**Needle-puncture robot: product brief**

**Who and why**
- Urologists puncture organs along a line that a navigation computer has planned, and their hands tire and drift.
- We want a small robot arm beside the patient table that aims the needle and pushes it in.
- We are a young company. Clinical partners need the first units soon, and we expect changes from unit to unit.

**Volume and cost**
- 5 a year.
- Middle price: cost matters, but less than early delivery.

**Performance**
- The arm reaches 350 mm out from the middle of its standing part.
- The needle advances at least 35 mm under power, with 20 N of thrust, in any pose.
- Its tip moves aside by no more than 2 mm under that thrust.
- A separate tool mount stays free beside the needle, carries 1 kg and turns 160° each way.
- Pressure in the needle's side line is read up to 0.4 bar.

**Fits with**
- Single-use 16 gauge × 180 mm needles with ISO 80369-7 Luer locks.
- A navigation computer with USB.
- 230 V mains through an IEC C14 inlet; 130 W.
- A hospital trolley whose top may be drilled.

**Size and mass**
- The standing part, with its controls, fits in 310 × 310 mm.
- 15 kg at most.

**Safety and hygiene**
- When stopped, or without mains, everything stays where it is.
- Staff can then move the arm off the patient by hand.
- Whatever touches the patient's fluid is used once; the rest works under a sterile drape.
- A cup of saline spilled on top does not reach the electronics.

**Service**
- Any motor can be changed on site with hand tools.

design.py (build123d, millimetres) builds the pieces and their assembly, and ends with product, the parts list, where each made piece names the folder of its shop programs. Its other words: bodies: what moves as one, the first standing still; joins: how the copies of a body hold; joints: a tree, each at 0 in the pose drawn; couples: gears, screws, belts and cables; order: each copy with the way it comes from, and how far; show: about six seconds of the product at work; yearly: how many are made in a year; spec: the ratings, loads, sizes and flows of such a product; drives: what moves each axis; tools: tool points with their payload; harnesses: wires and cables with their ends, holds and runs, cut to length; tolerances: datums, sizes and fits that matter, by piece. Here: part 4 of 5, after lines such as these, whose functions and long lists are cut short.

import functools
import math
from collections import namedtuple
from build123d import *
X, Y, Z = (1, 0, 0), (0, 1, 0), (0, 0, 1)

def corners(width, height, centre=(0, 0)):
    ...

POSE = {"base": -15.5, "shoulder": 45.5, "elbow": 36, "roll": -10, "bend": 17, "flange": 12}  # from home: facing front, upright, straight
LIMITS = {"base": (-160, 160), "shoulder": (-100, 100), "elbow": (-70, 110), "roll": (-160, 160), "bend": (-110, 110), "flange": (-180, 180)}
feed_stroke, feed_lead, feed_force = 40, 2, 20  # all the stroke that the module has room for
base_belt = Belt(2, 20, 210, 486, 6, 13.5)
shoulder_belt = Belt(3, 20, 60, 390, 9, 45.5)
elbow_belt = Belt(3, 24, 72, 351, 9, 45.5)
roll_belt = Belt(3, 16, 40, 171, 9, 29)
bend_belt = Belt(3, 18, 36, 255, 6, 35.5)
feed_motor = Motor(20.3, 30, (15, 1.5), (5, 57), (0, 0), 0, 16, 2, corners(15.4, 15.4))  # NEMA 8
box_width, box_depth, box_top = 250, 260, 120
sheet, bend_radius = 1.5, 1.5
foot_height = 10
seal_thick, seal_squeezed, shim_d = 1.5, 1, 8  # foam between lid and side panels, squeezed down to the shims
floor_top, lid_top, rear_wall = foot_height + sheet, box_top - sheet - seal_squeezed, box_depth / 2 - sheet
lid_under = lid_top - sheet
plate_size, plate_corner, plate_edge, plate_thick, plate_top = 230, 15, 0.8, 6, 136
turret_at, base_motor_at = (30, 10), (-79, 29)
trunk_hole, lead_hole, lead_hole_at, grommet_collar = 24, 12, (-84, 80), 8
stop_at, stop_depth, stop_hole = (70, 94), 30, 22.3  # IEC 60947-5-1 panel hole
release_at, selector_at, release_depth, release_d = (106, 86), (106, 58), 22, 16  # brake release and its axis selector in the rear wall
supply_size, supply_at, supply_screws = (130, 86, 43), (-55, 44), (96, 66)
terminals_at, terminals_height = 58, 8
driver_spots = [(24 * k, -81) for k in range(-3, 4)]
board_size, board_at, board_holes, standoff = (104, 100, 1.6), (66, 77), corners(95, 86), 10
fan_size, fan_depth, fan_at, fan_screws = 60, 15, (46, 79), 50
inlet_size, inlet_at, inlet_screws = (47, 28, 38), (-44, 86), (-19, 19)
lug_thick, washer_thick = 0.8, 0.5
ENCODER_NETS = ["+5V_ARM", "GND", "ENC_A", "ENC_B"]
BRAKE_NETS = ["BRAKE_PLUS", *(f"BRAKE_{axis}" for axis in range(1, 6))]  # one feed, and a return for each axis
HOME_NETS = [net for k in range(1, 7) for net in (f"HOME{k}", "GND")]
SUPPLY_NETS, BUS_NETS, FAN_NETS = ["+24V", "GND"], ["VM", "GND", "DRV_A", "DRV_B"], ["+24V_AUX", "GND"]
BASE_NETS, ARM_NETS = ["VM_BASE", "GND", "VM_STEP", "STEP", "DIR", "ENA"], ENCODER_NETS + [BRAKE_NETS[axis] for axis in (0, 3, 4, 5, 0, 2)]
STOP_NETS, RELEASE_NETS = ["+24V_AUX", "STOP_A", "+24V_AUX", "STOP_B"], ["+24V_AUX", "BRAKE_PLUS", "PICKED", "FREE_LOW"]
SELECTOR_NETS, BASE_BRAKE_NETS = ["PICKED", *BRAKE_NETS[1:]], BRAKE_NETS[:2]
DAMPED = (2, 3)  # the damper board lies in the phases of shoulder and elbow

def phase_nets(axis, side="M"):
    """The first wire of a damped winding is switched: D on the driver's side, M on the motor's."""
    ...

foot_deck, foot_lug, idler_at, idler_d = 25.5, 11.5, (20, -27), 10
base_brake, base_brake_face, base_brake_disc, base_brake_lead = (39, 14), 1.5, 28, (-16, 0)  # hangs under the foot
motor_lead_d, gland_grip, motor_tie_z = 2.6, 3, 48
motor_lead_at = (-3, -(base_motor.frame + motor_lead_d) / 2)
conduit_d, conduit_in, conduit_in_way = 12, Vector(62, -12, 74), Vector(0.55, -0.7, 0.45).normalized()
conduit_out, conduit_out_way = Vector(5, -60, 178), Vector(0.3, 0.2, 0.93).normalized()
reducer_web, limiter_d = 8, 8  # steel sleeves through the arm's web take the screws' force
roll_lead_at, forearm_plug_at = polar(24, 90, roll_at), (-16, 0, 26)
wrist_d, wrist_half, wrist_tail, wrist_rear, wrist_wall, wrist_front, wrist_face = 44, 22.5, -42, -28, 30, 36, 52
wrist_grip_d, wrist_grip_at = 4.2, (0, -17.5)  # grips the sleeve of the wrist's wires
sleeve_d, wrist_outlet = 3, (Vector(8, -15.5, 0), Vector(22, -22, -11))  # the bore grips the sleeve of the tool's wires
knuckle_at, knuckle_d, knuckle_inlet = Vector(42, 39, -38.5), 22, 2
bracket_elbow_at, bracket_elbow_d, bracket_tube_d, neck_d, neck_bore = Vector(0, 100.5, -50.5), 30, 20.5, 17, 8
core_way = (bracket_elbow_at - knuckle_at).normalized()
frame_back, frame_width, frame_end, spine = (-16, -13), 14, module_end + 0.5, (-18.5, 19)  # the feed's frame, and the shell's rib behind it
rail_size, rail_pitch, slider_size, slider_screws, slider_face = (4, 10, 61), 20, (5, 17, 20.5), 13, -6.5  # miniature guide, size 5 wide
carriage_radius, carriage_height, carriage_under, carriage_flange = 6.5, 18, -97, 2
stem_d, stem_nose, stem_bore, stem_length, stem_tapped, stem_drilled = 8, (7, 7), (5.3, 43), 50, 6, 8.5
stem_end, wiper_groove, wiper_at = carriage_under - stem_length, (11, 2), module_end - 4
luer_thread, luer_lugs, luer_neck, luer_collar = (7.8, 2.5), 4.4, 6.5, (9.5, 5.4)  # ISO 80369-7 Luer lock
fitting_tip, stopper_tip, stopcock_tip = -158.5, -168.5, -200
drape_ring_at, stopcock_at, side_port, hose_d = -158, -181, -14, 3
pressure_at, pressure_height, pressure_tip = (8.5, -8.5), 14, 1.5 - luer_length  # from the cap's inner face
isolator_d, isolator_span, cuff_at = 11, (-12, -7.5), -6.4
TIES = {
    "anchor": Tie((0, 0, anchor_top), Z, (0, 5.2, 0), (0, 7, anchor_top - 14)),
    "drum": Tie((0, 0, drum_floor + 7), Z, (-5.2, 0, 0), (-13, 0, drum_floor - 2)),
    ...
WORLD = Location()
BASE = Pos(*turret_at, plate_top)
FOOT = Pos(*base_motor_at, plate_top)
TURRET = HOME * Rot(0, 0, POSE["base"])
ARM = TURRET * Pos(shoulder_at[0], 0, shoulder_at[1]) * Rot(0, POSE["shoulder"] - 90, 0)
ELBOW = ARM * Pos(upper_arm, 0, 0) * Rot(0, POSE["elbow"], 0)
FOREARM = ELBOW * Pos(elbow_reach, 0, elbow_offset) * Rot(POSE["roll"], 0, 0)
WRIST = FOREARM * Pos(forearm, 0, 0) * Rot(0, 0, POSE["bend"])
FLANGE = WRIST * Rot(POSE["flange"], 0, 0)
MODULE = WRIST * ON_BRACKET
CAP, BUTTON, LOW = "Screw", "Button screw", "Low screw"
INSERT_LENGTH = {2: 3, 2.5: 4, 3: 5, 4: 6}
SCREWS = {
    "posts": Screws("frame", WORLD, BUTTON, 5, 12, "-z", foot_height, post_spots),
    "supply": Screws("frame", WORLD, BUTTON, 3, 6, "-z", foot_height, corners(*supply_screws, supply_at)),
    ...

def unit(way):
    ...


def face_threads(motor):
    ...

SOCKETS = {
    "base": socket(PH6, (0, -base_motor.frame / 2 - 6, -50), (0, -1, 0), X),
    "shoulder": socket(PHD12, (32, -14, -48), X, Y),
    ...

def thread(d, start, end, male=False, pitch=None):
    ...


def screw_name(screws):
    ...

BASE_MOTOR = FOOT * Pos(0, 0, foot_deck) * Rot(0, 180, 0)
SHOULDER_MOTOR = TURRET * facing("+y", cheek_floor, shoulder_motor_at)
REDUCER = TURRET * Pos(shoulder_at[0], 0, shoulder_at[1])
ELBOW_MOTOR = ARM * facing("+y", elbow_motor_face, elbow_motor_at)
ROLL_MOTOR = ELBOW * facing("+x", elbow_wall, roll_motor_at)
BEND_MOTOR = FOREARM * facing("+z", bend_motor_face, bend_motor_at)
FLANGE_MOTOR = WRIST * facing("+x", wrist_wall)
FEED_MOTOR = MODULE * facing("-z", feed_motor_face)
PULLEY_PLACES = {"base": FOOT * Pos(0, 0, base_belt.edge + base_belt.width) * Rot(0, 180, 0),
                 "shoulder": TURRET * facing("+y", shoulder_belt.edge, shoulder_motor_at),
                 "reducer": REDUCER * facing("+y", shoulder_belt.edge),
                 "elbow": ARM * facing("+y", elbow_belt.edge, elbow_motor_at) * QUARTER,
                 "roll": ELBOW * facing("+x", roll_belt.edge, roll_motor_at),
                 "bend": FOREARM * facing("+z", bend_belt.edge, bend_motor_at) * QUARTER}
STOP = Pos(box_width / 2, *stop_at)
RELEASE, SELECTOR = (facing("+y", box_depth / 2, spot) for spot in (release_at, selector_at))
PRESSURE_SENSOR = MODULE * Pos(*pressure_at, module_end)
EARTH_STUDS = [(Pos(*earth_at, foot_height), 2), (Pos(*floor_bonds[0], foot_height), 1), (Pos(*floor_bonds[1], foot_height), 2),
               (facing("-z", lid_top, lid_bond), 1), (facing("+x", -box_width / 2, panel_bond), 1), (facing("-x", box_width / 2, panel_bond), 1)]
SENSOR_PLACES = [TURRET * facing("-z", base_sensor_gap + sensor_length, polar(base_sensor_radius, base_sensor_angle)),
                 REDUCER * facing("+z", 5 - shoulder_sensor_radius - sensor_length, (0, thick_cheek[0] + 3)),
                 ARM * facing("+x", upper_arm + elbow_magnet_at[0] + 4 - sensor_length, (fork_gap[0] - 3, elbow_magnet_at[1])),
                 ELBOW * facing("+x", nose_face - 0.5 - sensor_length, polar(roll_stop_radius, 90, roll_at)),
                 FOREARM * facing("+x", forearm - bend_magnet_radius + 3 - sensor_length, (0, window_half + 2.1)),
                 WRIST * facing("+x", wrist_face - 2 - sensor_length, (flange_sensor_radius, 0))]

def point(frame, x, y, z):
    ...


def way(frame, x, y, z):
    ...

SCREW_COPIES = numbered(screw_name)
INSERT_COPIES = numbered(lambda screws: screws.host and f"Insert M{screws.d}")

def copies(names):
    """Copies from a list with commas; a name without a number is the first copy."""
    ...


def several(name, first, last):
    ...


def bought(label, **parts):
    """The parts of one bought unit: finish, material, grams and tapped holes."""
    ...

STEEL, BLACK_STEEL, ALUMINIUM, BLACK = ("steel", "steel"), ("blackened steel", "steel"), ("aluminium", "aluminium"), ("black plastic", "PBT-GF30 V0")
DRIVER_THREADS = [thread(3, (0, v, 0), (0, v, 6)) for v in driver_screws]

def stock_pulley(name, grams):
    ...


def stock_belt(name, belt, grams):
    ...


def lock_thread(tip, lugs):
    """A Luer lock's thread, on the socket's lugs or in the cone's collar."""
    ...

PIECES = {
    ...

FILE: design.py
    **bought("stepper motor NEMA 8 x 30, 0.02 N m, 0.6 A, with greased ball screw 5 x 2 and absolute multi-turn RS-485 encoder",
             Feed_motor=(*BLACK_STEEL, 58, face_threads(feed_motor)), Feed_encoder=(*BLACK, 3), Feed_screw=(*STEEL, 9), Feed_nut=(*STEEL, 6)),
    **bought("magnetic encoder ring 34x22x2, absolute", Encoder_ring=(*BLACK_STEEL, 6)),
    **bought("read head for a magnetic encoder ring, 17 bit, 5 V, RS-485, with leads", Encoder_head=(*BLACK, 2)),
    **stock_pulley("base", 6), **stock_pulley("shoulder", 10), **stock_pulley("reducer", 75), **stock_pulley("elbow", 11), **stock_pulley("roll", 7), **stock_pulley("bend", 5),
    **stock_belt("Base", base_belt, 4), **stock_belt("Shoulder", shoulder_belt, 9), **stock_belt("Elbow", elbow_belt, 8), **stock_belt("Roll", roll_belt, 4), **stock_belt("Bend", bend_belt, 4),
    **bought("smooth belt idler 3x10x8 with ball bearings", Idler_sleeve=(*STEEL, 1), Idler_roller=(*STEEL, 3)),
    **bought("ball bearing 6806-2RS 30x42x7", Arm_bearing_inner=(*STEEL, 9), Arm_bearing_outer=(*STEEL, 16)),
    **bought("ball bearing 6702-2RS 15x21x4", Flange_bearing_inner=(*STEEL, 1.4), Flange_bearing_outer=(*STEEL, 2.2)),
    **{f"{joint} bearing {ring}": {"bought": f"BEARING {size}"} for joint, size in (("Roll", 6805), ("Bend", 6803)) for ring in ("inner", "outer")},
    **bought("medical power supply 230 V to 24 V 300 W, enclosed, with covered terminals",
             Power_supply=(*ALUMINIUM, 560, [thread(3, (*spot, 0), (*spot, 6)) for spot in corners(*supply_screws)])),
    **bought("stepper driver 24 V 2.2 A, RS-485", Stepper_driver=(*BLACK, 120, DRIVER_THREADS)),
    **bought("stepper driver 24 V 2.2 A, 24 V step, direction and enable inputs", Base_driver=(*BLACK, 120, DRIVER_THREADS)),
    **bought("fan 60x15, 24 V 1.5 W", Fan=(*BLACK, 40, [thread(4, (x, 0, z), (x, -fan_depth, z)) for x, z in corners(fan_screws, fan_screws)])),
    **bought("mains inlet IEC C14 250 V 4 A with switch, fuse and filter", Mains_inlet=(*BLACK, 75)),
    **bought("emergency stop switch 22 mm, 2 NC, 24 V 3 A, twist to release", Stop_switch=(*BLACK, 22, [thread(22, (-14, 0, 0), (0, 0, 0), True, 1)]),
             Stop_button=("#d0281e plastic", "PC", 6)),
    **bought(f"self-adhesive rubber foot 20 x {foot_height} with a 6.6 mm hole", Rubber_foot=("black rubber", "rubber", 3)),
    **bought("toothed lock washer DIN 6798 A 4.3", Earth_washer=(*STEEL, 0.1)),
    **bought("panel nut M22x1", Stop_nut=(*BLACK, 2, [thread(22, (0, 0, 0), (0, 0, 4), pitch=1)])),
    **bought("guarded push button 16 mm, momentary, 2 NO, 24 V 3 A", Release_button=(*BLACK, 9, [thread(release_d, (0, 0, -10), (0, 0, 0), True, 1)])),
    **bought("rotary switch 16 mm, 1 pole, off and 5 ways, break before make, 24 V 1 A", Axis_selector=(*BLACK, 12, [thread(release_d, (0, 0, -10), (0, 0, 0), True, 1)])),
    **bought(f"shim ring DIN 988 4x{shim_d}x{seal_squeezed}", Shim=(*STEEL, 0.3)),
    **bought("panel nut M16x1", Release_nut=(*BLACK, 1, [thread(release_d, (0, 0, 0), (0, 0, 3), pitch=1)])),
    **bought("cable gland M12x1.5, IP68, with a seal for six wires", Lead_gland=(*BLACK, 4, [thread(lead_hole, (0, 0, -8), (0, 0, 0), True)])),
    **bought(f"steel spacer sleeve 5.3x{limiter_d}x{reducer_web}", Clamp_sleeve=(*STEEL, 1.8)),
    **bought(f"rubber sleeve grommet for a {trunk_hole} mm hole", Trunk_grommet=("black rubber", "rubber", 2)),
    **bought(f"rubber sleeve grommet for a {lead_hole} mm hole", Lead_grommet=("black rubber", "rubber", 1)),
    **bought("reed sensor 3x16 with leads, 5 V", Home_sensor=(*BLACK, 0.4)),
    **bought(f"miniature linear ball guide, size 5 wide, preloaded, with a tapped rail of {rail_size[2]}",
             Feed_rail=(*STEEL, 17, [thread(2.5, (frame_back[1], y, z), (frame_back[1] + rail_size[0], y, z)) for y, z in SCREWS["rail"].spots]),
             Feed_slider=(*STEEL, 7, [thread(2.5, (slider_face, y, z), (slider_face - 4, y, z)) for y, z in SCREWS["carriage"].spots])),
    **bought(f"lip wiper {stem_d}x{wiper_groove[0]}x{wiper_groove[1]}, low friction", Wiper_ring=("white rubber", "silicone", 0.1)),
    **bought("digital pressure sensor 5 V, 40 kPa, RS-485, male Luer lock, with leads", Pressure_sensor=(*BLACK, 2, [lock_thread(pressure_tip, False)])),
    **bought("diaphragm pressure isolator, female Luer lock, sterile", Pressure_isolator=("white plastic", "PC", 0.5, [lock_thread(pressure_tip, True)])),
    **bought("male Luer lock plug with M5 stud, stainless",
             Luer_fitting=("stainless steel", "stainless steel 316", 4, [thread(5, (0, 0, stem_end + 4.5), (0, 0, stem_end), True), lock_thread(fitting_tip, False)])),
    **bought("Luer lock combi stopper, male and female, sterile", Luer_stopper=("#b4bec6 plastic", "HDPE", 0.5, [lock_thread(fitting_tip, True), lock_thread(stopper_tip, False)])),
    **bought("three-way Luer lock stopcock with side line, sterile", Stopcock=("clear", "PC", 2, [lock_thread(stopper_tip, True), lock_thread(stopcock_tip, False)]),
             Stopcock_handle=("#2a7fd8 plastic", "HDPE", 1)),
    **bought("puncture needle 16 G x 180, Luer lock hub, sterile", Needle_hub=("white plastic", "PP", 1, [lock_thread(stopcock_tip, True)]),
             Needle=("stainless steel", "stainless steel 304", 1.5)),
    **bought("cable tie 2.5 x 250", Strap=("white plastic", "PA6", 0.7)), **bought("cable tie 2.5 x 200", Motor_tie=("white plastic", "PA6", 0.5)),
    "Home magnet": {"bought": "MAGNET 3x2"}, "Clinch nut M6": {"bought": "CLINCH M6"},
    "Clinch nut M4": {"bought": "CLINCH M4"}, "Clinch nut M3": {"bought": "CLINCH M3"}, "Standoff": {"bought": f"STANDOFF M3x{standoff}"},
    "Drape ring": {"bought": f"ORING {luer_neck}x2", "finish": "white rubber"},
    "Earth stud": {"bought": "STUD M4x12"}, "Earth nut": {"bought": "ISO4032 M4"},
    **{f"Dowel {size}": {"bought": f"ISO2338 {size}"} for size in ("10x20", "6x16", "5x16", "4x30", "4x16", "4x12", "3x10", "2x20")},
    **{f"Set screw {size}": {"bought": f"ISO4026 {size}"} for size in ("M3x3", "M2.5x4")},
    **{f"Insert M{d}": {"bought": f"INSERT M{d}x{length}"} for d, length in INSERT_LENGTH.items()},
    **{screw_name(s): {"bought": f"{'ISO4762' if s.head == CAP else 'ISO7380'} M{s.d}x{s.length}", "finish": "blackened steel" if s.head == CAP else "stainless steel"}
       for s in SCREWS.values() if s.head != LOW},
    "Low screw M2.5x5": {"bought": "ultra-low head socket screw M2.5x5, head 4 x 1", "finish": "stainless steel", "material": "stainless steel 304", "grams": 0.25,
                         "threads": [thread(2.5, (0, 0, 0), (0, 0, -5), True)]},
}

LINKS = {
    "frame": "Chassis",
    "base rotor": "Base motor shaft, Base pulley, Base brake disc, Set screw M3x3-1",
    "idler": "Idler roller",
    "turret": "Drum, Slewing inner ring, Shoulder, Motor plate, Shoulder motor, Shoulder encoder, Shoulder belt, Reducer case, Brake magnet, Cheek cover, Shoulder cap, "
              "Cable dome, Arm bearing outer-1, Home sensor-1, Home sensor-2, Dowel 10x20-1, Dowel 4x12-3, Drum hatch, Encoder ring, Tension cam, Brake bell",
    "shoulder rotor": "Shoulder motor shaft, Shoulder pulley, Set screw M3x3-2",
    "reducer input": "Reducer input, Reducer pulley, Brake disc, Set screw M3x3-3",
    "upper arm": "Upper arm, Reducer output, Arm hub-1, Arm bearing inner-1, Arm bearing outer-2, Arm bearing outer-3, Belt cover, Elbow cap, Duct cover, Elbow gearhead, "
                 "Elbow motor, Elbow brake, Elbow encoder, Elbow belt, Home sensor-3, Home magnet-2, Dowel 6x16-1, Dowel 5x16-2, Clamp plate-1, " + several("Clamp sleeve", 1, 4),
    "elbow pinion": "Elbow motor shaft, Elbow pulley, Set screw M3x3-4",
    "elbow": "Elbow housing, Elbow cover, Elbow hatch, Elbow nose, Elbow wheel, Arm hub-2, Arm hub-3, Arm bearing inner-2, Arm bearing inner-3, Roll gearhead, Roll motor, Roll brake, Roll encoder, "
             "Roll belt, Roll bearing outer-1, Roll bearing outer-2, Home sensor-4, Home magnet-3, Dowel 4x30-1, Dowel 4x30-2, Dowel 3x10-1, Clamp plate-2, "
             "Roll cover, Dowel 3x10-7, Dowel 3x10-8",
    "roll pinion": "Roll motor shaft, Roll pulley, Set screw M3x3-5",
    "forearm": "Forearm, Roll shaft, Roll wheel, Roll bearing inner-1, Roll bearing inner-2, Forearm cover, Lower cheek, Top cap, Bottom cap, Bend gearhead, Bend motor, "
               "Bend brake, Bend encoder, Bend belt, Bend bearing outer-1, Bend bearing outer-2, Home sensor-5, Home magnet-4, "
               "Cable bush, Small clamp plate, Dowel 3x10-9, Dowel 3x10-10, " + several("Dowel 3x10", 2, 6),
    "bend pinion": "Bend motor shaft, Bend pulley, Set screw M3x3-6",
    "wrist": "Wrist housing, Stub shaft-1, Stub shaft-2, Bend bearing inner-1, Bend bearing inner-2, Bend wheel, Tail cover, Face ring, Flange gearhead, Flange motor, "
             "Flange encoder, Flange bearing outer-1, Flange bearing outer-2, Home sensor-6, Home magnet-5, Dowel 2x20-1, Dowel 2x20-2, Bracket, Strap-1, Strap-2, "
             "Bracket core, Bracket plug, Module shell, Module cap, Feed motor, Feed encoder, Feed frame, Feed rail, Wiper ring, Pressure sensor, Pressure isolator, "
             "Drape ring-2, Drive plate, Dowel 4x16-1, Dowel 4x16-2",
    "flange": "Tool flange, Flange hub, Flange motor shaft, Flange bearing inner-1, Flange bearing inner-2, Home magnet-6, Set screw M2.5x4-1",
    "feed screw": "Feed screw",
    "needle": "Carriage, Feed slider, Feed nut, Outlet stem, Luer fitting, Luer stopper, Drape ring, Stopcock, Stopcock handle, Needle hub, Needle",
}
BODIES = {body: copies(names) + [copy for key, s in SCREWS.items() if s.body == body for copy in SCREW_COPIES[key] + INSERT_COPIES[key]] for body, names in LINKS.items()}


def joined(how, **hosts):
    return [[copy, copies(host.replace("__", "-").replace("_", " "))[0], how] for host, names in hosts.items() for copy in copies(names)]


JOINS = [
    # Inserts are knurled 0.6 over their drawn size, and melted in
    *[[copy, s.host, "press"] for key, s in SCREWS.items() for copy in INSERT_COPIES[key]],
    # Nuts, studs and standoffs are clinched, and dowels are m6 in H7; all are drawn size on size
    *joined("press", Chassis=f"{several('Clinch nut M4', 1, 8)}, {several('Clinch nut M3', 1, 2)}, {several('Clinch nut M6', 1, 4)}, "
                             f"{several('Standoff', 1, 8)}, {several('Earth stud', 1, 3)}",
            Box_lid="Earth stud-4, Clinch nut M4-9, Clinch nut M4-10", Wrist_housing="Dowel 4x16-1, Dowel 4x16-2",
            Side_panel="Earth stud-5", Stop_panel="Earth stud-6", Base_plate="Dowel 5x16-1", Slewing_outer_ring="Dowel 4x12-1, Dowel 4x12-2", Drum="Dowel 4x12-3",
            Arm_hub__3="Dowel 4x30-1, Dowel 4x30-2", Reducer_output="Dowel 5x16-2", Roll_shaft=several("Dowel 3x10", 3, 6),
            Elbow_housing="Dowel 3x10-7, Dowel 3x10-8", Lower_cheek="Dowel 3x10-9, Dowel 3x10-10", Stub_shaft__1="Dowel 2x20-1, Dowel 2x20-2",
            Flange_hub="Flange bearing inner-1, Flange bearing inner-2", Carriage="Outlet stem"),
    # The Luer cones are wedged home by their lock threads.
    *joined("press", Luer_fitting="Luer stopper", Luer_stopper="Stopcock", Stopcock="Needle hub", Pressure_sensor="Pressure isolator"),
    *joined("glue", Arm_hub__1="Arm bearing inner-1", Arm_hub__2="Arm bearing inner-2", Arm_hub__3="Arm bearing inner-3",
            Roll_shaft="Roll bearing inner-1, Roll bearing inner-2", Stub_shaft__1="Bend bearing inner-1", Stub_shaft__2="Bend bearing inner-2", Carriage="Feed nut"),
    *joined("glue", Chassis=several("Rubber foot", 1, 4), Base_plate="Home magnet-1, Encoder head", Drum="Home sensor-1, Encoder ring",
            Shoulder="Arm bearing outer-1, Dowel 10x20-1, Home sensor-2",
            Upper_arm="Arm bearing outer-2, Arm bearing outer-3, Dowel 6x16-1, Home sensor-3, Home magnet-2, " + several("Clamp sleeve", 1, 4), Elbow_housing="Home magnet-3",
            Elbow_nose="Roll bearing outer-1, Roll bearing outer-2, Dowel 3x10-1, Home sensor-4", Forearm="Bend bearing outer-1, Dowel 3x10-2, Home sensor-5, Home magnet-4",
            Lower_cheek="Bend bearing outer-2, Cable bush", Wrist_housing="Home magnet-5, Drive plate", Face_ring="Flange bearing outer-1, Flange bearing outer-2, Home sensor-6",
            Tool_flange="Home magnet-6", Bracket="Bracket core, Bracket plug", Module_cap="Pressure sensor",
            Motor_foot="Foot shoe-1, Foot shoe-2", Box_lid="Panel seal-1, Panel seal-2"),
    *joined("tie", Base_motor="Motor tie", Bracket="Strap-1, Strap-2", Wrist_housing="Strap-1", Face_ring="Strap-2"),
    # The arm's screws, set screws and Luer fitting go in with threadlocker, which isn't listed
]


def hinge(name, on, moves, frame, axis):
    travel = {"range": [limit - POSE[name] for limit in LIMITS[name]]} if name in LIMITS else {}
    return {"name": name, "type": "hinge", "on": on, "moves": moves, "at": point(frame, 0, 0, 0), "axis": way(frame, *axis), **travel}


JOINTS = [
    hinge("base", "frame", "turret", TURRET, Z),
    hinge("shoulder", "turret", "upper arm", ARM, Y),
    hinge("elbow", "upper arm", "elbow", ELBOW, Y),
    hinge("roll", "elbow", "forearm", FOREARM, X),
    hinge("bend", "forearm", "wrist", WRIST, Z),
    hinge("flange", "wrist", "flange", FLANGE * Pos(wrist_front, 0, 0), X),
    {"name": "feed", "type": "slide", "on": "wrist", "moves": "needle", "at": point(MODULE, 0, 0, carriage_under), "axis": way(MODULE, 0, 0, -1), "range": [0, feed_stroke]},
    hinge("base rotor", "frame", "base rotor", BASE_MOTOR, (0, 0, -1)),
    hinge("idler", "frame", "idler", FOOT * Pos(*idler_at, base_belt.edge), Z),
    hinge("reducer input", "turret", "reducer input", PULLEY_PLACES["reducer"], Z),
    hinge("shoulder rotor", "turret", "shoulder rotor", SHOULDER_MOTOR, Z),
    hinge("elbow pinion", "upper arm", "elbow pinion", ELBOW_MOTOR, Z),
    hinge("roll pinion", "elbow", "roll pinion", ROLL_MOTOR, Z),
    hinge("bend pinion", "forearm", "bend pinion", BEND_MOTOR, Z),
    hinge("feed screw", "wrist", "feed screw", FEED_MOTOR, Z),
]


def belted(follows, drive, wheels, belt, **more):
    return {"follows": follows, "drive": drive, "between": copies(wheels), "belt": belt + "-1", **more}


COUPLES = [
    belted("base rotor", "base", "Base pulley, Drum", "Base belt"),
    belted("idler", "base", "Idler roller, Drum", "Base belt", crossed=True),
    {"follows": "reducer input", "drive": "shoulder", "ratio": 10, "between": copies("Reducer input, Reducer output"), "unit": True},
    belted("shoulder rotor", "reducer input", "Shoulder pulley, Reducer pulley", "Shoulder belt"),
    belted("elbow pinion", "elbow", "Elbow pulley, Elbow wheel", "Elbow belt"),
    belted("roll pinion", "roll", "Roll pulley, Roll wheel", "Roll belt"),
    belted("bend pinion", "bend", "Bend pulley, Bend wheel", "Bend belt"),
    {"follows": "feed screw", "drive": "feed", "ratio": -360 / feed_lead, "between": copies("Feed screw, Feed nut"), "unit": True},
]


def drive(joint, parts, torque, ratio, speed, passes=0.8, **more):
    """Gears, belt or screw pass that share of the holding torque; a running stepper gives 0.7 of that."""
    peak = passes * torque * ratio
    return {"joint": joint, "by": copies(parts), "rated": round(0.7 * peak, 2), "peak": round(peak, 2), "speed": speed, **more}


DRIVES = [
    drive("base", "Base motor, Base motor shaft", 0.6, base_belt.large / base_belt.small, 30, brake=True),
    # The shoulder motor runs at 0.8 of its current, which keeps it within its reducer's 24 N m even when stalled.
    drive("shoulder", "Shoulder motor, Shoulder motor shaft", 0.8 * 1.2, 10 * shoulder_belt.large / shoulder_belt.small, 30, brake=True),
    drive("elbow", "Elbow gearhead, Elbow motor shaft", 0.42, 10 * elbow_belt.large / elbow_belt.small, 30, brake=True),
    # The roll motor runs at half its current, which keeps it within its gearbox's 1.8 N m.
    drive("roll", "Roll gearhead, Roll motor shaft", 0.5 * 0.15, 30 * roll_belt.large / roll_belt.small, 45, passes=0.55, brake=True),
    drive("bend", "Bend gearhead, Bend motor shaft", 0.075, 30 * bend_belt.large / bend_belt.small, 45, passes=0.55, brake=True),
    drive("flange", "Flange gearhead, Flange motor shaft", 0.06, 10, 60),
    # At 0.6 of its rated current the feed stalls at 21 N, and the encoder's lag stops it; wiper and rail take 1 N of that.
    # The 16 G needle, with its point set in a nick in the skin, bears 32 N before it buckles.
    # The ball screw doesn't lock: without power the motor's detent holds the needle, and about 8 N by hand push it back.
    drive("feed", "Feed motor, Feed screw", 0.6 * 0.02, 2000 * math.pi / feed_lead, 10),
]


def put(names, frame=None, side=None, travel=60):
    step = {"put": copies(names)}
    return {**step, "from": way(frame, *unit(side)), "travel": travel} if side else step


def laid(names, how="threaded"):
    """The belts are endless. Each goes on slack, with its motor's screws run in loosely; the motor is then drawn back and they are locked"""
    return {"put": copies(names), "in_place": how}


def fasten(key, travel=None):
    screws = SCREWS[key]
    return put(", ".join(SCREW_COPIES[key]), screws.frame, screws.way, travel or screws.length + 25)


def inserts(host):
    return [put(", ".join(INSERT_COPIES[key]), s.frame, s.way, 30) for key, s in SCREWS.items() if s.host == host + "-1"]


def aside(name, steps, frame, side, travel):
    """A group that is built on the bench, and the step that brings it in."""
    return [{"group": name, "steps": steps}, put("@" + name, frame, side, travel)]


def with_inserts(host, frame, side, travel=60, more=()):
    return aside(host.lower(), [put(host), *inserts(host), *more], frame, side, travel)


def earthed(piece, number):
    place = EARTH_STUDS[number - 1][0]
    return [put(piece), put(f"Earth stud-{number}", place, "-z", 20), put(f"Earth washer-{number}", place, "+z", 20), put(f"Earth nut-{number}", place, "+z", 20)]


def bearing(joint, number, frame, side):
    return put(f"{joint} bearing inner-{number}, {joint} bearing outer-{number}", frame, side, 40)


ORDER = [
    put("Chassis"),
    put(several("Clinch nut M4", 1, 2), WORLD, "+x", 20), put(several("Clinch nut M4", 3, 4), WORLD, "-x", 20),
    put(several("Clinch nut M4", 5, 6), WORLD, "+y", 20), put(several("Clinch nut M4", 7, 8), WORLD, "-z", 20), put(several("Clinch nut M3", 1, 2), WORLD, "-y", 20),
    put(several("Clinch nut M6", 1, 4), WORLD, "+z", 20), put(several("Standoff", 1, 8), WORLD, "-z", 20), put(several("Earth stud", 1, 3), WORLD, "-z", 20),
    put(several("Rubber foot", 1, 4), WORLD, "-z", 20),
    put("Power supply", WORLD, "+z", 130), fasten("supply"),
    {"put": copies("Base driver, " + several("Stepper driver", 1, 6)), "path": [[0, 0, 5], [0, 16, 0], [0, 0, 120]]}, fasten("drivers"),
    {"put": copies("Motion board"), "path": [[0, 0, 60], [0, -20, 0], [0, 0, 60]]}, fasten("board"), put("Damper board", WORLD, "+z", 130), fasten("damper"),
    *with_inserts("Cable anchor", WORLD, "+z", 130), fasten("anchor"),
    put("Release button, Axis selector", WORLD, "+y", 40), put("Release nut-1, Release nut-2", WORLD, "-y", 24),
    put("Fan", WORLD, "-y", 40), fasten("fan"), put("Mains inlet", WORLD, "+y"), fasten("inlet"),
    put(several("Earth washer", 1, 3), WORLD, "+z", 30), put(several("Earth nut", 1, 3), WORLD, "+z", 30),
    put(several("Post", 1, 4), WORLD, "+z", 130), fasten("posts"),
    *aside("lid", [*earthed("Box lid", 4), put(several("Clinch nut M4", 9, 10), WORLD, "-z", 20),
                   put("Trunk grommet, Lead grommet, Panel seal-1, Panel seal-2", WORLD, "+z", 20)], WORLD, "+z", 120),
    fasten("front"), put(several("Shim", 1, 4), WORLD, "+z", 20), put(several("Spacer", 1, 4), WORLD, "+z", 20),
    *aside("plate", [put("Base plate"), put("Dowel 5x16-1, Home magnet-1, Encoder head, Lead gland", WORLD, "+z", 30)], WORLD, "+z", 60),
    fasten("plate"),
    # base axis
    *aside("slewing ring", [put("Slewing outer ring, Slewing inner ring"), put("Dowel 4x12-1, Dowel 4x12-2", WORLD, "-z", 20)], WORLD, "+z", 60), fasten("outer race"),
    *with_inserts("Drum", WORLD, "+z", more=[put("Home sensor-1, Encoder ring", WORLD, "-z", 30), put("Dowel 4x12-3", WORLD, "+z", 20)]), fasten("inner race", 110),
    # The belt's loop is held into the foot before the motor's shaft goes through it, and passes down over the drum with the foot.
    *with_inserts("Motor foot", WORLD, "+z", 130, [
        put("Foot shoe-1, Foot shoe-2", WORLD, "-z", 20), put("Idler sleeve, Idler roller", WORLD, "+z"), fasten("idler"),
        put("Base motor, Base motor socket, Base motor shaft", WORLD, "+z"), fasten("base motor"), put("Base pulley", WORLD, "-z"), put("Set screw M3x3-1", WORLD, "-x", 30),
        put("Base brake magnet, Base brake disc", WORLD, "-z", 30), fasten("base brake")]),
    laid("Base belt"), fasten("foot"), laid("Motor tie", "tied"),
    # shoulder
    *with_inserts("Shoulder", WORLD, "+z", 120, [
        put("Home sensor-2", TURRET, "+y", 40),
        *aside("shoulder drive", [put("Motor plate"), put("Shoulder motor, Shoulder encoder, Shoulder motor shaft", TURRET, "-y"), fasten("shoulder motor"),
                                  put("Shoulder pulley", TURRET, "+y"), put("Set screw M3x3-2", TURRET, "+x", 40)], TURRET, "-z", 80),
        put(SCREW_COPIES["motor plate"][0], TURRET, "+y", 35)]),  # the motor hangs on this screw until its belt is taut
    fasten("deck"),
    *with_inserts("Upper arm", ARM, "+x", 150, [
        put(several("Clamp sleeve", 1, 4), ARM, "+y"), put("Home magnet-2", ARM, "+y", 20), put("Home sensor-3", ARM, "-y", 30), bearing("Arm", 2, ARM, "-y"), bearing("Arm", 3, ARM, "+y"),
        put("Elbow gearhead, Elbow motor, Elbow brake, Elbow encoder, Elbow motor shaft", ARM, "-y", 120), put("Clamp plate-1", ARM, "+y", 20), fasten("elbow motor"),
        put("Elbow pulley", ARM, "+y"), put("Set screw M3x3-4", ARM, "+z", 40)]),
    *aside("reducer", [put("Reducer case, Reducer input, Reducer output"), put("Dowel 5x16-2", TURRET, "-y", 20)], TURRET, "+y", 100),
    fasten("reducer"), fasten("reducer output", 70),
    bearing("Arm", 1, TURRET, "-y"), put("Arm hub-1", TURRET, "-y"), fasten("shoulder hub"), put("Dowel 10x20-1", TURRET, "-y", 30),
    put("Reducer pulley", TURRET, "+y"), put("Set screw M3x3-3", TURRET, "+x", 30), laid("Shoulder belt"),
    put("Tension cam", TURRET, "+y", 35), fasten("tension cam"), put(", ".join(SCREW_COPIES["motor plate"][1:]), TURRET, "+y", 35),
    # The belt is tensioned before the brake goes on. For a new belt the arm is first laid on its stop.
    put("Brake bell", TURRET, "+y"), fasten("bell"), put("Brake magnet, Brake disc", TURRET, "+y"), fasten("brake"),
    # elbow and roll axis
    *with_inserts("Elbow housing", ELBOW, "+x", 140, [
        put("Home magnet-3", ELBOW, "-y", 20), put("Roll gearhead, Roll motor, Roll brake, Roll encoder, Roll motor shaft", ELBOW, "-x", 100),
        put("Clamp plate-2, Dowel 3x10-7, Dowel 3x10-8", ELBOW, "+x", 20), put(SCREW_COPIES["roll motor"][1], ELBOW, "+x", 30),
        put("Roll pulley", ELBOW, "+x"), put("Set screw M3x3-5", ELBOW, "+y", 40), put("Elbow cover", ELBOW, "-x"), fasten("elbow cover")]),
    put("Arm hub-2", ELBOW, "-y"), fasten("cable hub"), put("Arm hub-3", ELBOW, "+y"), put("Dowel 4x30-1, Dowel 4x30-2", ELBOW, "+y"),
    put("Elbow wheel", ELBOW, "+y"), fasten("belt hub"), put("Dowel 6x16-1", ARM, "-y", 30), laid("Elbow belt"),
    *aside("nose", [put("Elbow nose"), bearing("Roll", 1, ELBOW, "-x"), bearing("Roll", 2, ELBOW, "+x"), put("Dowel 3x10-1, Home sensor-4", ELBOW, "+x", 30),
                    put("Roll shaft", ELBOW, "+x"), put("Dowel 3x10-3, Dowel 3x10-4", ELBOW, "-x", 30), put("Dowel 3x10-5, Dowel 3x10-6", ELBOW, "+x", 30),
                    put("Roll wheel", ELBOW, "-x"), fasten("roll wheel"), laid("Roll belt")], ELBOW, "+x", 60),
    fasten("nose"), put(", ".join(SCREW_COPIES["roll motor"][k] for k in (0, 2, 3)), ELBOW, "+x", 50), put("Roll cover", ELBOW, "-z", 45), fasten("roll cover"),
    # forearm and wrist
    *with_inserts("Forearm", FOREARM, "+x", 60, [put("Home magnet-4", FOREARM, "-x", 20), put("Home sensor-5", FOREARM, "-z", 20), bearing("Bend", 1, FOREARM, "+z")]),
    fasten("forearm"), put("Bend gearhead, Bend motor, Bend brake, Bend encoder, Bend motor shaft", FOREARM, "-z", 80),
    put("Small clamp plate", FOREARM, "+z", 30), fasten("bend motor"),
    put("Bend pulley", FOREARM, "+z"), put("Set screw M3x3-6", FOREARM, "-y", 40),
    *aside("lower cheek", [put("Lower cheek"), bearing("Bend", 2, FOREARM, "-z"), put("Cable bush, Dowel 3x10-9, Dowel 3x10-10", FOREARM, "+z", 20)], FOREARM, "-z", 30),
    fasten("lower cheek"),
    *with_inserts("Wrist housing", WRIST, "+x", 80, [
        put("Home magnet-5, Drive plate", WRIST, "+z", 20), put("Dowel 4x16-1, Dowel 4x16-2", WRIST, "+x", 30),
        put("Flange gearhead, Flange motor, Flange encoder, Flange motor shaft", WRIST, "-x", 90), fasten("flange motor"),
        *aside("flange bearing", [put("Face ring"), put("Home sensor-6", WRIST, "-x", 30), bearing("Flange", 2, WRIST, "-x"), bearing("Flange", 1, WRIST, "-x"),
                                  put("Flange hub", WRIST, "+x")], WRIST, "+x", 40),
        fasten("face ring"), put("Set screw M2.5x4-1", FLANGE, "+z", 30),
        *aside("tool flange", [put("Tool flange"), put("Home magnet-6", FLANGE, "+y", 20)], WRIST, "+x", 30), fasten("flange")]),
    put("Stub shaft-2", WRIST, "-z"), fasten("lower stub"), put("Stub shaft-1", WRIST, "+z"), put("Dowel 2x20-1, Dowel 2x20-2, Dowel 3x10-2", WRIST, "+z"),
    laid("Bend belt"), put("Bend wheel", WRIST, "+z"), fasten("upper stub"), put("Bottom cap", FOREARM, "-z", 20), fasten("bottom cap"),
    # needle tool
    *with_inserts("Bracket", WRIST, "+x", 40, [{"put": copies(name), "from": way(WRIST, *core_way), "travel": 110} for name in ("Bracket core", "Bracket plug")]),
    fasten("saddle"), laid("Strap-1, Strap-2", "tied"),
    # The feed is built in the open. The nut's bond sets after the rail is locked, with the carriage next to the motor, so the screw runs free of side load.
    *with_inserts("Module shell", MODULE, "-z", 30, [
        *aside("feed", [
            put("Feed frame"), put("Feed motor, Feed encoder, Feed screw, Feed nut", MODULE, "+z", 70), fasten("feed motor", 70),
            *aside("slide", [put("Feed rail, Feed slider"), *aside("carriage", [put("Carriage"), put("Outlet stem", MODULE, "-z", 20)], MODULE, "+x", 30),
                             fasten("carriage")], MODULE, "-z", 70),
            fasten("rail")], MODULE, "+z", 120),
        fasten("feed frame"),
        *aside("module cap", [put("Module cap"), put("Pressure sensor, Wiper ring", MODULE, "+z", 20)], MODULE, "-z", 40),
        fasten("module cap"), put("Luer fitting", MODULE, "-z", 20)]),
    fasten("module", 10),
    # covers
    put("Cheek cover", TURRET, "+y"), fasten("cheek cover"), put("Shoulder cap", TURRET, "+y"), fasten("shoulder cap"),
    put("Cable dome", TURRET, "-y"), fasten("dome"), put("Duct cover", ARM, "-y"), fasten("duct root"), fasten("duct tip"),
    *with_inserts("Belt cover", ARM, "+y"), fasten("belt cover"), fasten("belt cover rim"), put("Elbow cap", ARM, "+y"), fasten("elbow cap"),
    put("Drum hatch", TURRET, "-x", 30), fasten("drum hatch"), put("Elbow hatch", ELBOW, "+z"), fasten("elbow hatch"),
    put("Forearm cover", FOREARM, "+z"), fasten("forearm cover"), put("Top cap", FOREARM, "+z"), fasten("top cap"),
    {"put": copies("Tail cover"), "path": [[7 * c for c in way(WRIST, -1, 0, 0)], [70 * c for c in way(WRIST, 0, -1, 0)]]}, fasten("tail left"), fasten("tail right"),
    *aside("stop panel", [*earthed("Stop panel", 6), put("Stop switch, Stop button", WORLD, "+x"), put("Stop nut", WORLD, "-x", 40)], WORLD, "+x", 60),
    *aside("side panel", earthed("Side panel", 5), WORLD, "-x", 60), fasten("panel tops"), fasten("stop panel"), fasten("side panel"),
    # All that the patient's fluid wets is used once. The drape has two cuffs, which the rings close on isolator and stopper: both are shut inside,
    # and stopcock, side line and needle lie wholly outside the drape. The needle is primed with the side port shut.
    put("Pressure isolator", MODULE, "-z", 20), put("Luer stopper", MODULE, "-z", 20), laid("Drape ring-1, Drape ring-2", "opened"),
    put("Stopcock, Stopcock handle", MODULE, "-z", 20), put("Needle hub, Needle", MODULE, "-z", 20),
]



def spot(frame, at, **ways):
    return {"at": point(frame, *at), **{word: way(frame, *heading) for word, heading in ways.items()}}


def via(frame, *spots):
    return [point(frame, *p) for p in spots]


def plugged(copy, frame, name, **more):
    s = SOCKETS[name]
    return {"on": copy, "by": s.plug, **spot(frame, s.at, out=s.out, row=s.row), **more}


def on_driver(number, name, **more):
    copy = f"Stepper driver-{number - 1}" if number > 1 else "Base driver-1"
    return plugged(copy, Pos(*driver_spots[number - 1], floor_top), name, keyed="numbered sleeves, and the branches' lengths", **more)


def on_board(reference, board="Motion board-1", **more):
    return {"board": board, "ref": reference, **more}


def on_supply(side, shift=0):
    at = (supply_at[0] + side * terminals_at, supply_at[1] + shift, floor_top + supply_size[2] + terminals_height)
    return {"on": "Power supply-1", "by": "ferrule", "pitch": 9, **spot(WORLD, at, out=Z, row=Y)}


def earth_ring(number, layer, out):
    place = EARTH_STUDS[number - 1][0]
    return {"on": f"Earth stud-{number}", "by": "ring M4", "out": list(out), **spot(place, (0, 0, sheet + layer * lug_thick), row=Z)}


def bond(name, floor, cover, length, *spots):
    """An earth wire from the chassis' floor to a sheet that comes off."""
    return {"name": name, "after": SCREW_COPIES["inlet"][-1], "ends": {"floor": floor, "cover": cover},
            "runs": [["floor", length, *spots, "cover"]], "wires": [["PE", "floor.1", "cover.1", "0.75 mm2 green-yellow"]]}


def tied(name, copy, frame, **more):
    return {"tie": copy, **spot(frame, TIES[name].at, along=TIES[name].along), **more}


def wires(nets, start, end, size, colours, amps, first_pins=(1, 1)):
    """Pin to pin, in the nets' order."""
    return [[net, f"{start}.{first_pins[0] + k}", f"{end}.{first_pins[1] + k}", f"{size} {colour}", amps] for k, (net, colour) in enumerate(zip(nets, colours.split()))]


def phases(number, start, end, size, amps, first_pins=(1, 1), side="M"):
    return wires(phase_nets(number, side), start, end, f"AWG{size} PTFE", "black green red blue", amps, first_pins)


def brake_wire(axis, start, end):
    """Axis 0 is the common feed."""
    return [BRAKE_NETS[axis], start, end, "AWG28 PTFE " + ("violet" if axis else "orange"), 0.2 if axis else 0.3]


def chained(nets, colours, amps, pins, size):
    """From plug to plug; pins gives the first pin of these nets in each. They leave a motor by the pins that follow."""
    ends = list(pins)
    return [wire for k, (start, end) in enumerate(zip(ends, ends[1:]))
            for wire in wires(nets, start, end, f"AWG{size} PTFE", colours, amps, (pins[start] + len(nets) * (k > 0), pins[end]))]


def home_wires(number, start, end, first_pins):
    return wires(HOME_NETS[2 * number - 2:], start, end, "AWG30 PTFE", "brown black", 0.001, first_pins)


def home_sensor(number, step):
    """Its own leads are pulled through, and the housing goes on at their far end"""
    return {"on": f"Home sensor-{number}", "by": "lead", "pitch": 1.8, "after": SCREW_COPIES[step][-1],
            **spot(SENSOR_PLACES[number - 1], (0, 0, 0), out=(0, 0, -1), row=X), **THREADED}


def arm_plugs(mate, side):
    """The two plug pairs that lie loose behind the drum's hatch, at which the arm comes off."""
    return {name: {"body": "turret", "by": housing, "mates": f"{mate}.{name}", "after": SCREW_COPIES["belt hub"][-1], **spot(TURRET, (-44, 0, z), out=(0, side, 0), row=Z), **THREADED}
            for name, housing, z in (("power", "DF11 2x12", 52), ("data", "DF11 2x6", 74))}


def forearm_plug(mate, side):
    """The plug pair that lies loose under the elbow's hatch, at which nose and forearm come off."""
    return {"body": "elbow", "by": "DF11 2x12", "mates": mate + ".joint", "after": SCREW_COPIES["forearm"][-1], **spot(ELBOW, forearm_plug_at, out=(side, 0, 0), row=Y), **THREADED}


supply_front = supply_at[1] - supply_size[1] / 2
ENCODERS = (ENCODER_NETS, "red black white yellow", 0.2)
ARM_PHASES = [(26, 1.5), (28, 0.6), (28, 0.6), (28, 0.6), (28, 0.36)]  # wire size and amps of elbow, roll, bend, flange and feed
THREADED = {"fitted_in_place": True}  # wires are pulled through the joints bare, and get their housings afterwards
TRUNK_HARNESS = {
    "name": "Trunk", "after": "Earth nut-3",  # plugged in the box; lid, plate and drum go on over its short upper end
    "ends": {
        **{f"driver {k}": on_driver(k, "driver motor", **THREADED) for k in range(4, 8)}, "damper": on_board("J2", "Damper board-1", **THREADED),
        "signals": on_board("J3", **THREADED), "homes": on_board("J6", **THREADED),
        "shoulder": plugged("Shoulder motor-1", SHOULDER_MOTOR, "shoulder", **THREADED),
        "brake": plugged("Brake magnet-1", REDUCER, "brake", **THREADED),
        "home 1": home_sensor(1, "inner race"), "home 2": home_sensor(2, "deck"),
        **arm_plugs("Arm", -1),
    },
    "holds": {
        "left": {"by": "tape", "on": "Power supply-1", **spot(WORLD, (-30, supply_front - 2, 46), along=X)},
        "right": spot(WORLD, (40, -8, 24), along=(0.6, -0.8, 0)), "foot": spot(WORLD, (turret_at[0], 6, 40), along=Z),
        "anchor tie": tied("anchor", "Cable anchor-1", Pos(*turret_at, 0)),
        "drum tie": tied("drum", "Drum-1", TURRET),
        "in drum": spot(TURRET, (36, 24, 58), along=(0.2, 0.2, 0.96)),
        "case tie": tied("case", "Shoulder-1", TURRET),
        "at plugs": spot(TURRET, (-28, -36, 48), along=(-0.7, -0.2, 0.7)),
    },
    "runs": [
        ["left", 130, [-70, -4, 48], [-96, -30, 58], "damper"], ["foot", 75, [14, -6, 32], "left"], ["foot", 60, "driver 4"], ["foot", 45, "driver 5"],
        ["foot", 25, "right"], ["right", 28, "driver 6"], ["right", 45, "driver 7"],
        ["foot", 90, [55, 4, 32], [84, 18, 44], "signals"], ["foot", 125, [48, 6, 33], [62, 20, 44], "homes"],
        ["foot", 24, "anchor tie", 108, "drum tie", 65, *via(TURRET, (8, 3, 37), (28, 14, 39)), "in drum"],
        ["drum tie", 40, *via(TURRET, (4, 9, 36)), "home 1"],
        ["drum tie", 60, *via(TURRET, (-3, -9, 36), (-14, -28, 38)), "at plugs"], ["at plugs", 39, "power"], ["at plugs", 50, "data"],
        ["in drum", 65, *via(TURRET, (42, 12, 82), (45, -8, 87)), "shoulder"],
        ["in drum", 80, *via(TURRET, (36, 31, 80), (27, 42, 95), (20, 42, 106)), "case tie", 40, *via(TURRET, (20, 42, 136), (17, 41, 144), (15, 35, 148)), "home 2"],
        ["case tie", 90, *via(TURRET, (18, 45, 138), (4, 47, 148), (4, 47, 160), (14, 46, 171)), "brake"],
    ],
    "wires": [
        *phases(2, "damper", "shoulder", 24, 1.6), *phases(3, "damper", "power", *ARM_PHASES[0], (5, 1)),
        *[wire for k, (size, amps) in enumerate(ARM_PHASES[1:], 1) for wire in phases(3 + k, f"driver {3 + k}", "power", size, amps, (1, 1 + 4 * k))],
        *chained(*ENCODERS, {"signals": 1, "shoulder": 5, "data": 1}, 28),
        *[brake_wire(axis, f"signals.{5 + k}", f"power.{21 + k}") for k, axis in enumerate((0, 3, 4, 5))],
        brake_wire(0, "signals.9", "brake.1"), brake_wire(2, "signals.10", "brake.2"),
        *home_wires(1, "homes", "home 1", (1, 1)), *home_wires(2, "homes", "home 2", (3, 1)),
        *[wire for k in range(3, 7) for wire in home_wires(k, "homes", "data", (2 * k - 1, 2 * k - 1))],
    ],
}
ARM_HARNESS = {
    "name": "Arm", "after": SCREW_COPIES["belt hub"][-1],
    "ends": {
        **arm_plugs("Trunk", 1),
        "elbow": plugged("Elbow motor-1", ELBOW_MOTOR, "elbow", **THREADED),
        "roll": plugged("Roll motor-1", ROLL_MOTOR, "roll", after="@nose", **THREADED),
        "home 3": home_sensor(3, "belt hub"),
        "joint": forearm_plug("Forearm", -1),
    },
    "holds": {
        "at plugs": spot(TURRET, (-38, 34, 44), along=(0.3, 0.3, -0.9)),
        "drum wall": {"by": "Drum-1", **spot(TURRET, conduit_in - conduit_in_way * 5, along=conduit_in_way)},
        "dome": {"by": "Cable dome-1", **spot(TURRET, conduit_out, along=conduit_out_way)},
        "hub tie": tied("hub", "Upper arm-1", ARM),
        "arm tie": tied("arm", "Upper arm-1", ARM),
        "elbow tie": tied("elbow", "Elbow housing-1", ELBOW),
    },
    "runs": [
        ["at plugs", 34, "power"], ["at plugs", 50, "data"],
        ["at plugs", 150, *via(TURRET, (-20, 38, 30), (20, 38, 30), (42, 26, 38), (48, 10, 58)), "drum wall"],
        {"via": ["drum wall", 165, *via(TURRET, (65, -27, 84), (57, -42, 96), (35, -59, 112), (15, -68, 133), (2, -67, 156)), "dome"], "cover": "conduit 9"},
        ["dome", 112, *via(TURRET, (11, -56, 198), (15, -48, 205)), *via(ARM, (0, -30, 0), (9, -20, 8), (30, -20, 16)), "hub tie", 38, *via(ARM, (72, -22, 23)), "elbow"],
        ["hub tie", 101, *via(ARM, (90, -28, 20), (101, -36, 8), (114, -39, -6)), "home 3"],
        ["hub tie", 91, *via(ARM, (90, -30, 21), (98, -36, 15), (110, -40.5, 8)), "arm tie", 85, *via(ARM, (165, -48.5, 1), (177, -47, 0), (180, -36, 0)), "elbow tie"],
        ["elbow tie", 39, *via(ELBOW, (-3, 0, 12), (-11, 5, 11)), "roll"],
        ["elbow tie", 75, *via(ELBOW, (-8, -6, 13), (-32, -3, 13), (-37, 0, 22)), "joint"],
    ],
    "wires": [
        *phases(3, "power", "elbow", *ARM_PHASES[0]), *phases(4, "power", "roll", *ARM_PHASES[1], (5, 1)),
        *[wire for k in range(3) for wire in phases(5 + k, "power", "joint", *ARM_PHASES[2 + k], (9 + 4 * k, 1 + 4 * k))],
        *chained(*ENCODERS, {"data": 1, "elbow": 5, "roll": 5, "joint": 13}, 28),
        brake_wire(0, "power.21", "elbow.13"), brake_wire(0, "elbow.15", "roll.13"), brake_wire(0, "roll.15", "joint.17"),
        brake_wire(3, "power.22", "elbow.14"), brake_wire(4, "power.23", "roll.14"), brake_wire(5, "power.24", "joint.18"),
        *home_wires(3, "data", "home 3", (5, 1)), *[wire for k in range(3) for wire in home_wires(4 + k, "data", "joint", (7 + 2 * k, 19 + 2 * k))],
    ],
}
FOREARM_HARNESS = {
    "name": "Forearm", "after": SCREW_COPIES["nose"][-1],
    "ends": {
        "joint": forearm_plug("Arm", 1),
        "bend": plugged("Bend motor-1", BEND_MOTOR, "bend", after="@lower cheek", **THREADED),
        "flange": plugged("Flange encoder-1", FLANGE_MOTOR, "flange", after="@bracket", **THREADED),
        "feed": plugged("Feed motor-1", FEED_MOTOR, "feed", **THREADED),
        "home 4": home_sensor(4, "nose"), "home 5": home_sensor(5, "forearm"), "home 6": home_sensor(6, "lower stub"),
    },
    "holds": {
        "shaft tie": tied("shaft", "Elbow housing-1", ELBOW),
        "root tie": tied("root", "Forearm-1", FOREARM),
        "in forearm": spot(FOREARM, (76, -21, -1), along=X),
        "cheek tie": tied("cheek", "Cable bush-1", FOREARM),
        "tail": {"by": "Wrist housing-1", **spot(WRIST, (wrist_rear + 3, *wrist_grip_at), along=X)},
        "wrist wall": {"by": "Wrist housing-1", **spot(WRIST, (wrist_outlet[0] + wrist_outlet[1]) / 2, along=wrist_outlet[1] - wrist_outlet[0])},
        "knuckle": {"by": "Bracket-1", **spot(WRIST, knuckle_at - (0, 9.5, knuckle_inlet), along=Y)},
    },
    "runs": [
        ["joint", 75, *via(ELBOW, (8, 0, 34), (22, 0, 40), (40, 0, 41)), "home 4"],
        ["joint", 30, "shaft tie", 104, *via(FOREARM, (-30, 0, 0), (22, 0, 0)), "root tie", 42, *via(FOREARM, (48, -21, 0)), "in forearm"],
        ["in forearm", 45, *via(FOREARM, (93, -12, -1)), "cheek tie"],
        ["in forearm", 21, "bend"],
        ["in forearm", 60, *via(FOREARM, (90, -12, 10), (99, 0, 23.5)), "home 5"],
        {"via": ["cheek tie", 119, *via(FOREARM, (100, 0, -33), (112, 3, -45), (138, 3, -47), (149, 0, -38)), *via(WRIST, (0, 0, -24), (-7, 0, -17.5)), "tail"], "cover": "white sleeve"},
        ["tail", 30, *via(WRIST, (-35, 0, -10)), "flange"],
        ["tail", 98, *via(WRIST, (-35, 5, -12), (-34, 13, -2), (-24, 17, 0), (24, 17.5, 0)), "home 6"],
        ["tail", 80, *via(WRIST, (-35, -5, -12), (-34, -13, -2), (-24, -17, 0), (3, -16, 1)), "wrist wall"],
        {"via": ["wrist wall", 92, *via(WRIST, (23, -24, -17), (30, -23, -33), (39, -10, -43), (42, 10, -43)), "knuckle"], "cover": "white sleeve"},
        ["knuckle", 165, *via(WRIST, knuckle_at, bracket_elbow_at), *via(MODULE, (0, 0, -28), (0, 8, -38)), "feed"],  # long enough to plug the module before it goes on
    ],
    "wires": [
        *[wire for k, motor in enumerate(("bend", "flange", "feed")) for wire in phases(5 + k, "joint", motor, *ARM_PHASES[2 + k], (1 + 4 * k, 1))],
        *chained(*ENCODERS, {"joint": 13, "bend": 5, "flange": 5, "feed": 5}, 30), brake_wire(0, "joint.17", "bend.13"), brake_wire(5, "joint.18", "bend.14"),
        *[wire for k in range(3) for wire in home_wires(4 + k, "joint", f"home {4 + k}", (19 + 2 * k, 1))],
    ],
}

# 230 V 2 A: inlet with switch and fuse > power supply; the earth goes to the chassis, and from it to supply, lid and both panels (Mains, four bonds).
# +24V 12.5 A: power supply > board J1 (Supply).
# VM, 24 V 5 A: fuse F1, stop relays K1 and K2 in series, soft start Q3 > J2 > drivers 2 to 7, with their RS-485 pair, on twin ferrules,
# and on to the coils of the damper board's relays (Driver bus).
# VM_BASE, 2 A: VM > fuse F4 > J7 > driver 1 (Base steps), so the stop cuts all seven drivers. ENA switches its motor off, as the bus does the others'.
# +24V_AUX, 1.25 A: fuse F2 > fan on J5 (Fan), and both contacts of the stop button on J4 (Stop), which hand it back as STOP_A and STOP_B.
# STOP_A, 24 V 0.65 A: the brakes of the base by J11 (Base lead), and of shoulder, elbow, roll and bend by J3 (Trunk, Arm, Forearm), each with a return of its own.
# The stop cuts them at once, against a 33 V clamp; a capacitor holds each relay 0.2 s longer, so the motors carry the arm until the brakes bite.
# The Pico reads both channels and both relays.
# The guarded button on J9 (Release) frees only the one brake that the selector on J10 (Selector) picks, only while it is held, and only while VM is dead.
# Without VM the damper board shorts the windings of shoulder and elbow: a freed joint that no hand carries creeps down at a few degrees a second.
# +5V, 1 A: converter U1 > Pico; through fuse F3, 0.5 A, J3 and J8 > the seven encoders and the pressure sensor on their RS-485 pair.
# +3V3: U4 > transceivers and inputs.
# Driver 1 > base motor, 1.5 A (Base lead). Drivers 2 to 7 > shoulder 1.6 A, elbow 1.5 A (both through the damper board),
# roll, bend and flange 0.6 A, feed 0.36 A (Trunk, Arm, Forearm).
# At rest and while the needle is fed, the brakes are set and their motors are off, which spares the nylon their heat; so is the feed motor at rest.
# The six home sensors > J6 (Trunk, Arm, Forearm). The navigation computer plugs into the Pico's USB socket at the rear.
HARNESSES = [
    {"name": "Mains", "after": SCREW_COPIES["inlet"][-1],
     "ends": {"inlet": {"on": "Mains inlet-1", "by": "spade 4.8", "pitch": 10, **spot(WORLD, (inlet_at[0], box_depth / 2 - inlet_size[2], inlet_at[1]), out=(0, -1, 0), row=X)},
              "supply": on_supply(-1, -6), "earth": earth_ring(1, 0, X)},
     "runs": [{"via": ["inlet", 110, [-70, 45, 90], [-105, 38, 88], "supply"], "cover": "sleeve"}, ["inlet", 140, [-25, 62, 82], [0, 80, 72], [6, 102, 35], "earth"]],
     "wires": [*wires(["L", "N"], "inlet", "supply", "0.75 mm2", "brown blue", 2), ["PE", "inlet.3", "earth.1", "0.75 mm2 green-yellow"]]},

    {"name": "Earth bond", "after": SCREW_COPIES["inlet"][-1], "ends": {"earth": earth_ring(1, 1, (-1, 0, 0)), "supply": on_supply(-1, 12)},
     "holds": {"case": {"by": "tape", "on": "Power supply-1", **spot(WORLD, (-72, supply_at[1] + supply_size[1] / 2 + 1.3, 42), along=(-0.5, 0, 0.87))}},
     "runs": [["earth", 65, "case", 85, [-102, 68, 82], "supply"]], "wires": [["PE", "earth.1", "supply.1", "0.75 mm2 green-yellow"]]},
    bond("Side bond", earth_ring(2, 0, (0, -1, 0)), earth_ring(5, 0, (0, -1, 0)), 160, [-111, -106, 35], [-105, -80, 75]),
    bond("Stop panel bond", earth_ring(3, 0, Y), earth_ring(6, 0, Y), 130, [100, 15, 30], [105, 32, 65]),
    bond("Lid bond", earth_ring(3, 1, (0, -1, 0)), earth_ring(4, 0, (0, -1, 0)), 175, [104, -72, 30], [72, -62, 80], [98, -68, 106]),
    {"name": "Supply", "after": SCREW_COPIES["board"][-1], "ends": {"supply": on_supply(1), "board": on_board("J1")},
     "runs": [["supply", 90, [8, 62, 82], [20, 85, 65], "board"]], "wires": wires(SUPPLY_NETS, "supply", "board", "AWG16", "red black", 5)},
    {"name": "Driver bus", "after": SCREW_COPIES["damper"][-1],
     "ends": {"board": on_board("J2"), **{f"bus {k}": on_driver(k, "driver bus") for k in range(2, 8)},
              "damper": on_board("J1", "Damper board-1"), **{f"driver {k}": on_driver(k, "driver motor") for k in DAMPED}},
     "runs": [{"via": ["board", 105, [50, 30, 62], [70, 5, 62], "bus 7"], "cover": "twisted"}, *[[f"bus {k + 1}", 40, f"bus {k}"] for k in range(2, 7)],
              ["bus 2", 80, [-60, -10, 42], [-88, -12, 44], "damper"], ["driver 2", 75, [-62, -16, 34], [-86, -16, 42], "damper"],
              ["driver 3", 105, [-45, -10, 30], [-84, -10, 40], "damper"]],
     "wires": [wire for k in range(7, 1, -1) for start in ["board" if k == 7 else f"bus {k + 1}"]
               for wire in wires(BUS_NETS, start, f"bus {k}", "AWG20", "red black", 4) + wires(BUS_NETS[2:], start, f"bus {k}", "AWG22", "white yellow", 0.05, (3, 3))]
     + wires(BUS_NETS, "bus 2", "damper", "AWG22", "red black", 0.04, (1, 9))
     + phases(2, "driver 2", "damper", 24, 1.6, side="D") + phases(3, "driver 3", "damper", *ARM_PHASES[0], (1, 5), "D")},
    {"name": "Base steps", "after": SCREW_COPIES["board"][-1], "ends": {"board": on_board("J7"), "driver": on_driver(1, "driver steps")},
     "holds": {"supply": {"by": "tape", "on": "Power supply-1", **spot(WORLD, (-15, 5, floor_top + supply_size[2] + 2.5), along=X)}},
     "runs": [{"via": ["board", 115, [56, 36, 66], [22, 29, 72], [4, 8, 61], "supply", 95, [-50, -2, 58], [-70, -8, 42], "driver"], "cover": "sleeve"}],
     "wires": wires(BASE_NETS, "board", "driver", "AWG22", "red black", 1) + wires(BASE_NETS[2:], "board", "driver", "AWG22", "orange white yellow blue", 0.02, (3, 3))},
    {"name": "Base encoder", "after": SCREW_COPIES["plate"][-1],
     "ends": {"head": {"on": "Encoder head-1", "by": "lead", "pitch": 1, **spot(BASE, (0, (trunk_hole + 1) / 2, 4), out=(0, -1, 0), row=X)}, "board": on_board("J8")},
     "holds": {"lid": {"by": "tape", "on": "Box lid-1", **spot(WORLD, (42, 40, lid_under - 1), along=(0.5, 0.87, 0))}},
     "runs": [["head", 65, *via(BASE, (0, 7.5, -5), (0, 7.5, -24)), "lid", 115, [66, 50, 95], "board"]], "wires": chained(*ENCODERS, {"board": 1, "head": 1}, 30)},
    {"name": "Release", "after": SCREW_COPIES["fan"][-1],
     "ends": {"button": {"on": "Release button-1", "by": "solder", "pitch": 3.5, **spot(RELEASE, (0, 0, -release_depth), out=(0, 0, -1), row=X)}, "board": on_board("J9")},
     "runs": [["button", 80, "board"]], "wires": wires(RELEASE_NETS, "board", "button", "AWG24", "red orange violet black", 0.2)},
    {"name": "Selector", "after": SCREW_COPIES["fan"][-1],
     "ends": {"switch": {"on": "Axis selector-1", "by": "solder", "pitch": 2.2, **spot(SELECTOR, (0, 0, -release_depth), out=(0, 0, -1), row=Y)}, "board": on_board("J10")},
     "runs": [["switch", 45, "board"]], "wires": wires(SELECTOR_NETS, "board", "switch", "AWG26", "violet brown red orange yellow green", 0.2)},
    {"name": "Fan", "after": SCREW_COPIES["fan"][-1],
     "ends": {"fan": {"on": "Fan-1", "by": "lead", "pitch": 1.5, **spot(WORLD, (fan_at[0] + 28, rear_wall - fan_depth, fan_at[1] - 16), out=(0, -1, 0), row=Z)}, "board": on_board("J5")},
     "runs": [["fan", 65, "board"]], "wires": wires(FAN_NETS, "board", "fan", "AWG26", "red black", 0.1)},
    {"name": "Stop", "after": SCREW_COPIES["tail right"][-1],
     "ends": {"switch": {"on": "Stop switch-1", "by": "ferrule", "pitch": 4.5, **spot(STOP, (-stop_depth, 0, 0), out=(-1, 0, 0), row=Y)}, "board": on_board("J4")},
     "runs": [["switch", 120, [64, 68, 88], [75, 64, 60], "board"]], "wires": wires(STOP_NETS, "board", "switch", "AWG24", "red orange red white", 0.5)},
    {"name": "Base lead", "after": SCREW_COPIES["foot"][-1],
     "ends": {"motor": plugged("Base motor socket-1", BASE_MOTOR, "base"), "driver 1": on_driver(1, "driver base", **THREADED),
              "brake": {"on": "Base brake magnet-1", "by": "lead", "pitch": 1, **spot(FOOT, (*base_brake_lead, base_brake_face), out=Z, row=Y)},
              "board": on_board("J11", **THREADED)},
     "holds": {"tie": {"by": "Motor tie-1", **spot(FOOT, (*motor_lead_at, motor_tie_z), along=Z)},
               "plate": {"by": "tape", "on": "Base plate-1", **spot(FOOT, (-29, 14, 1.6), along=Y)},
               "gland": {"by": "Lead gland-1", **spot(WORLD, (*lead_hole_at, plate_top + 13), along=Z)},
               "lid": {"by": "tape", "on": "Box lid-1", **spot(WORLD, (-85, 20, lid_under - 1.6), along=Y)},
               "across": {"by": "tape", "on": "Box lid-1", **spot(WORLD, (20, -22, lid_under - 1), along=X)},
               "side": {"by": "tape", "on": "Box lid-1", **spot(WORLD, (88, 8, lid_under - 1), along=(0.6, 0.8, 0))}},
     "runs": [["motor", 38, *via(FOOT, (-2, -36, 68)), "tie", 85, *via(FOOT, (-14, -26, 36), (-29, -18, 20)), "plate",
               80, *via(FOOT, (-27, 38, 14), (-14, 49, 30)), "gland", 110, [*lead_hole_at, 109], [-85, 62, 101], "lid", 95, [-80, -4, 90], [-76, -14, 60], "driver 1"],
              ["brake", 36, *via(FOOT, (-18, 0, 10), (-26, 1, 9)), "plate"], ["lid", 140, [-70, -14, 110], "across", 80, "side", 115, [106, 36, 90], "board"]],
     "wires": [*[[net, start, f"motor.{pin}", size, amps] for (net, start, _, size, amps), pin in zip(phases(1, "driver 1", "motor", 24, 1.5), (1, 3, 4, 6))],
               brake_wire(0, "board.1", "brake.1"), brake_wire(1, "board.2", "brake.2")]},
    TRUNK_HARNESS,
    ARM_HARNESS,
    FOREARM_HARNESS,
    {"name": "Pressure lead", "after": "@module cap",  # drawn up beside the motor as the cap goes on, and plugged at the module's open top
     "ends": {"sensor": {"on": "Pressure sensor-1", "by": "lead", "pitch": 1, **spot(PRESSURE_SENSOR, (1, -1.5, pressure_height), out=Z, row=X)},
              "motor": plugged("Feed motor-1", FEED_MOTOR, "feed bus", **THREADED)},
     "runs": [["sensor", 105, *via(MODULE, (7, -12, -105), (-4, -12.5, -80), (-4, -12.5, -50), (0, -12.5, -42)), "motor"]], "wires": chained(*ENCODERS, {"motor": 1, "sensor": 1}, 30)},
    {"name": "Side tube",
     "ends": {"isolator": {"on": "Pressure isolator-1", "by": "fitting", **spot(PRESSURE_SENSOR, (0, 0, isolator_span[0]), out=(0, 0, -1))},
              "cock": {"on": "Stopcock-1", "by": "fitting", **spot(MODULE, (0, side_port, stopcock_at), out=(0, -1, 0))}},
     "runs": [["isolator", 100, *via(MODULE, (7, -22, -161), (3, -40, -169), (0, -30, -181)), "cock"]],
     "cables": [{"kind": "white silicone hose 3x2", "d": 3, "from": "isolator", "to": "cock"}]},
]
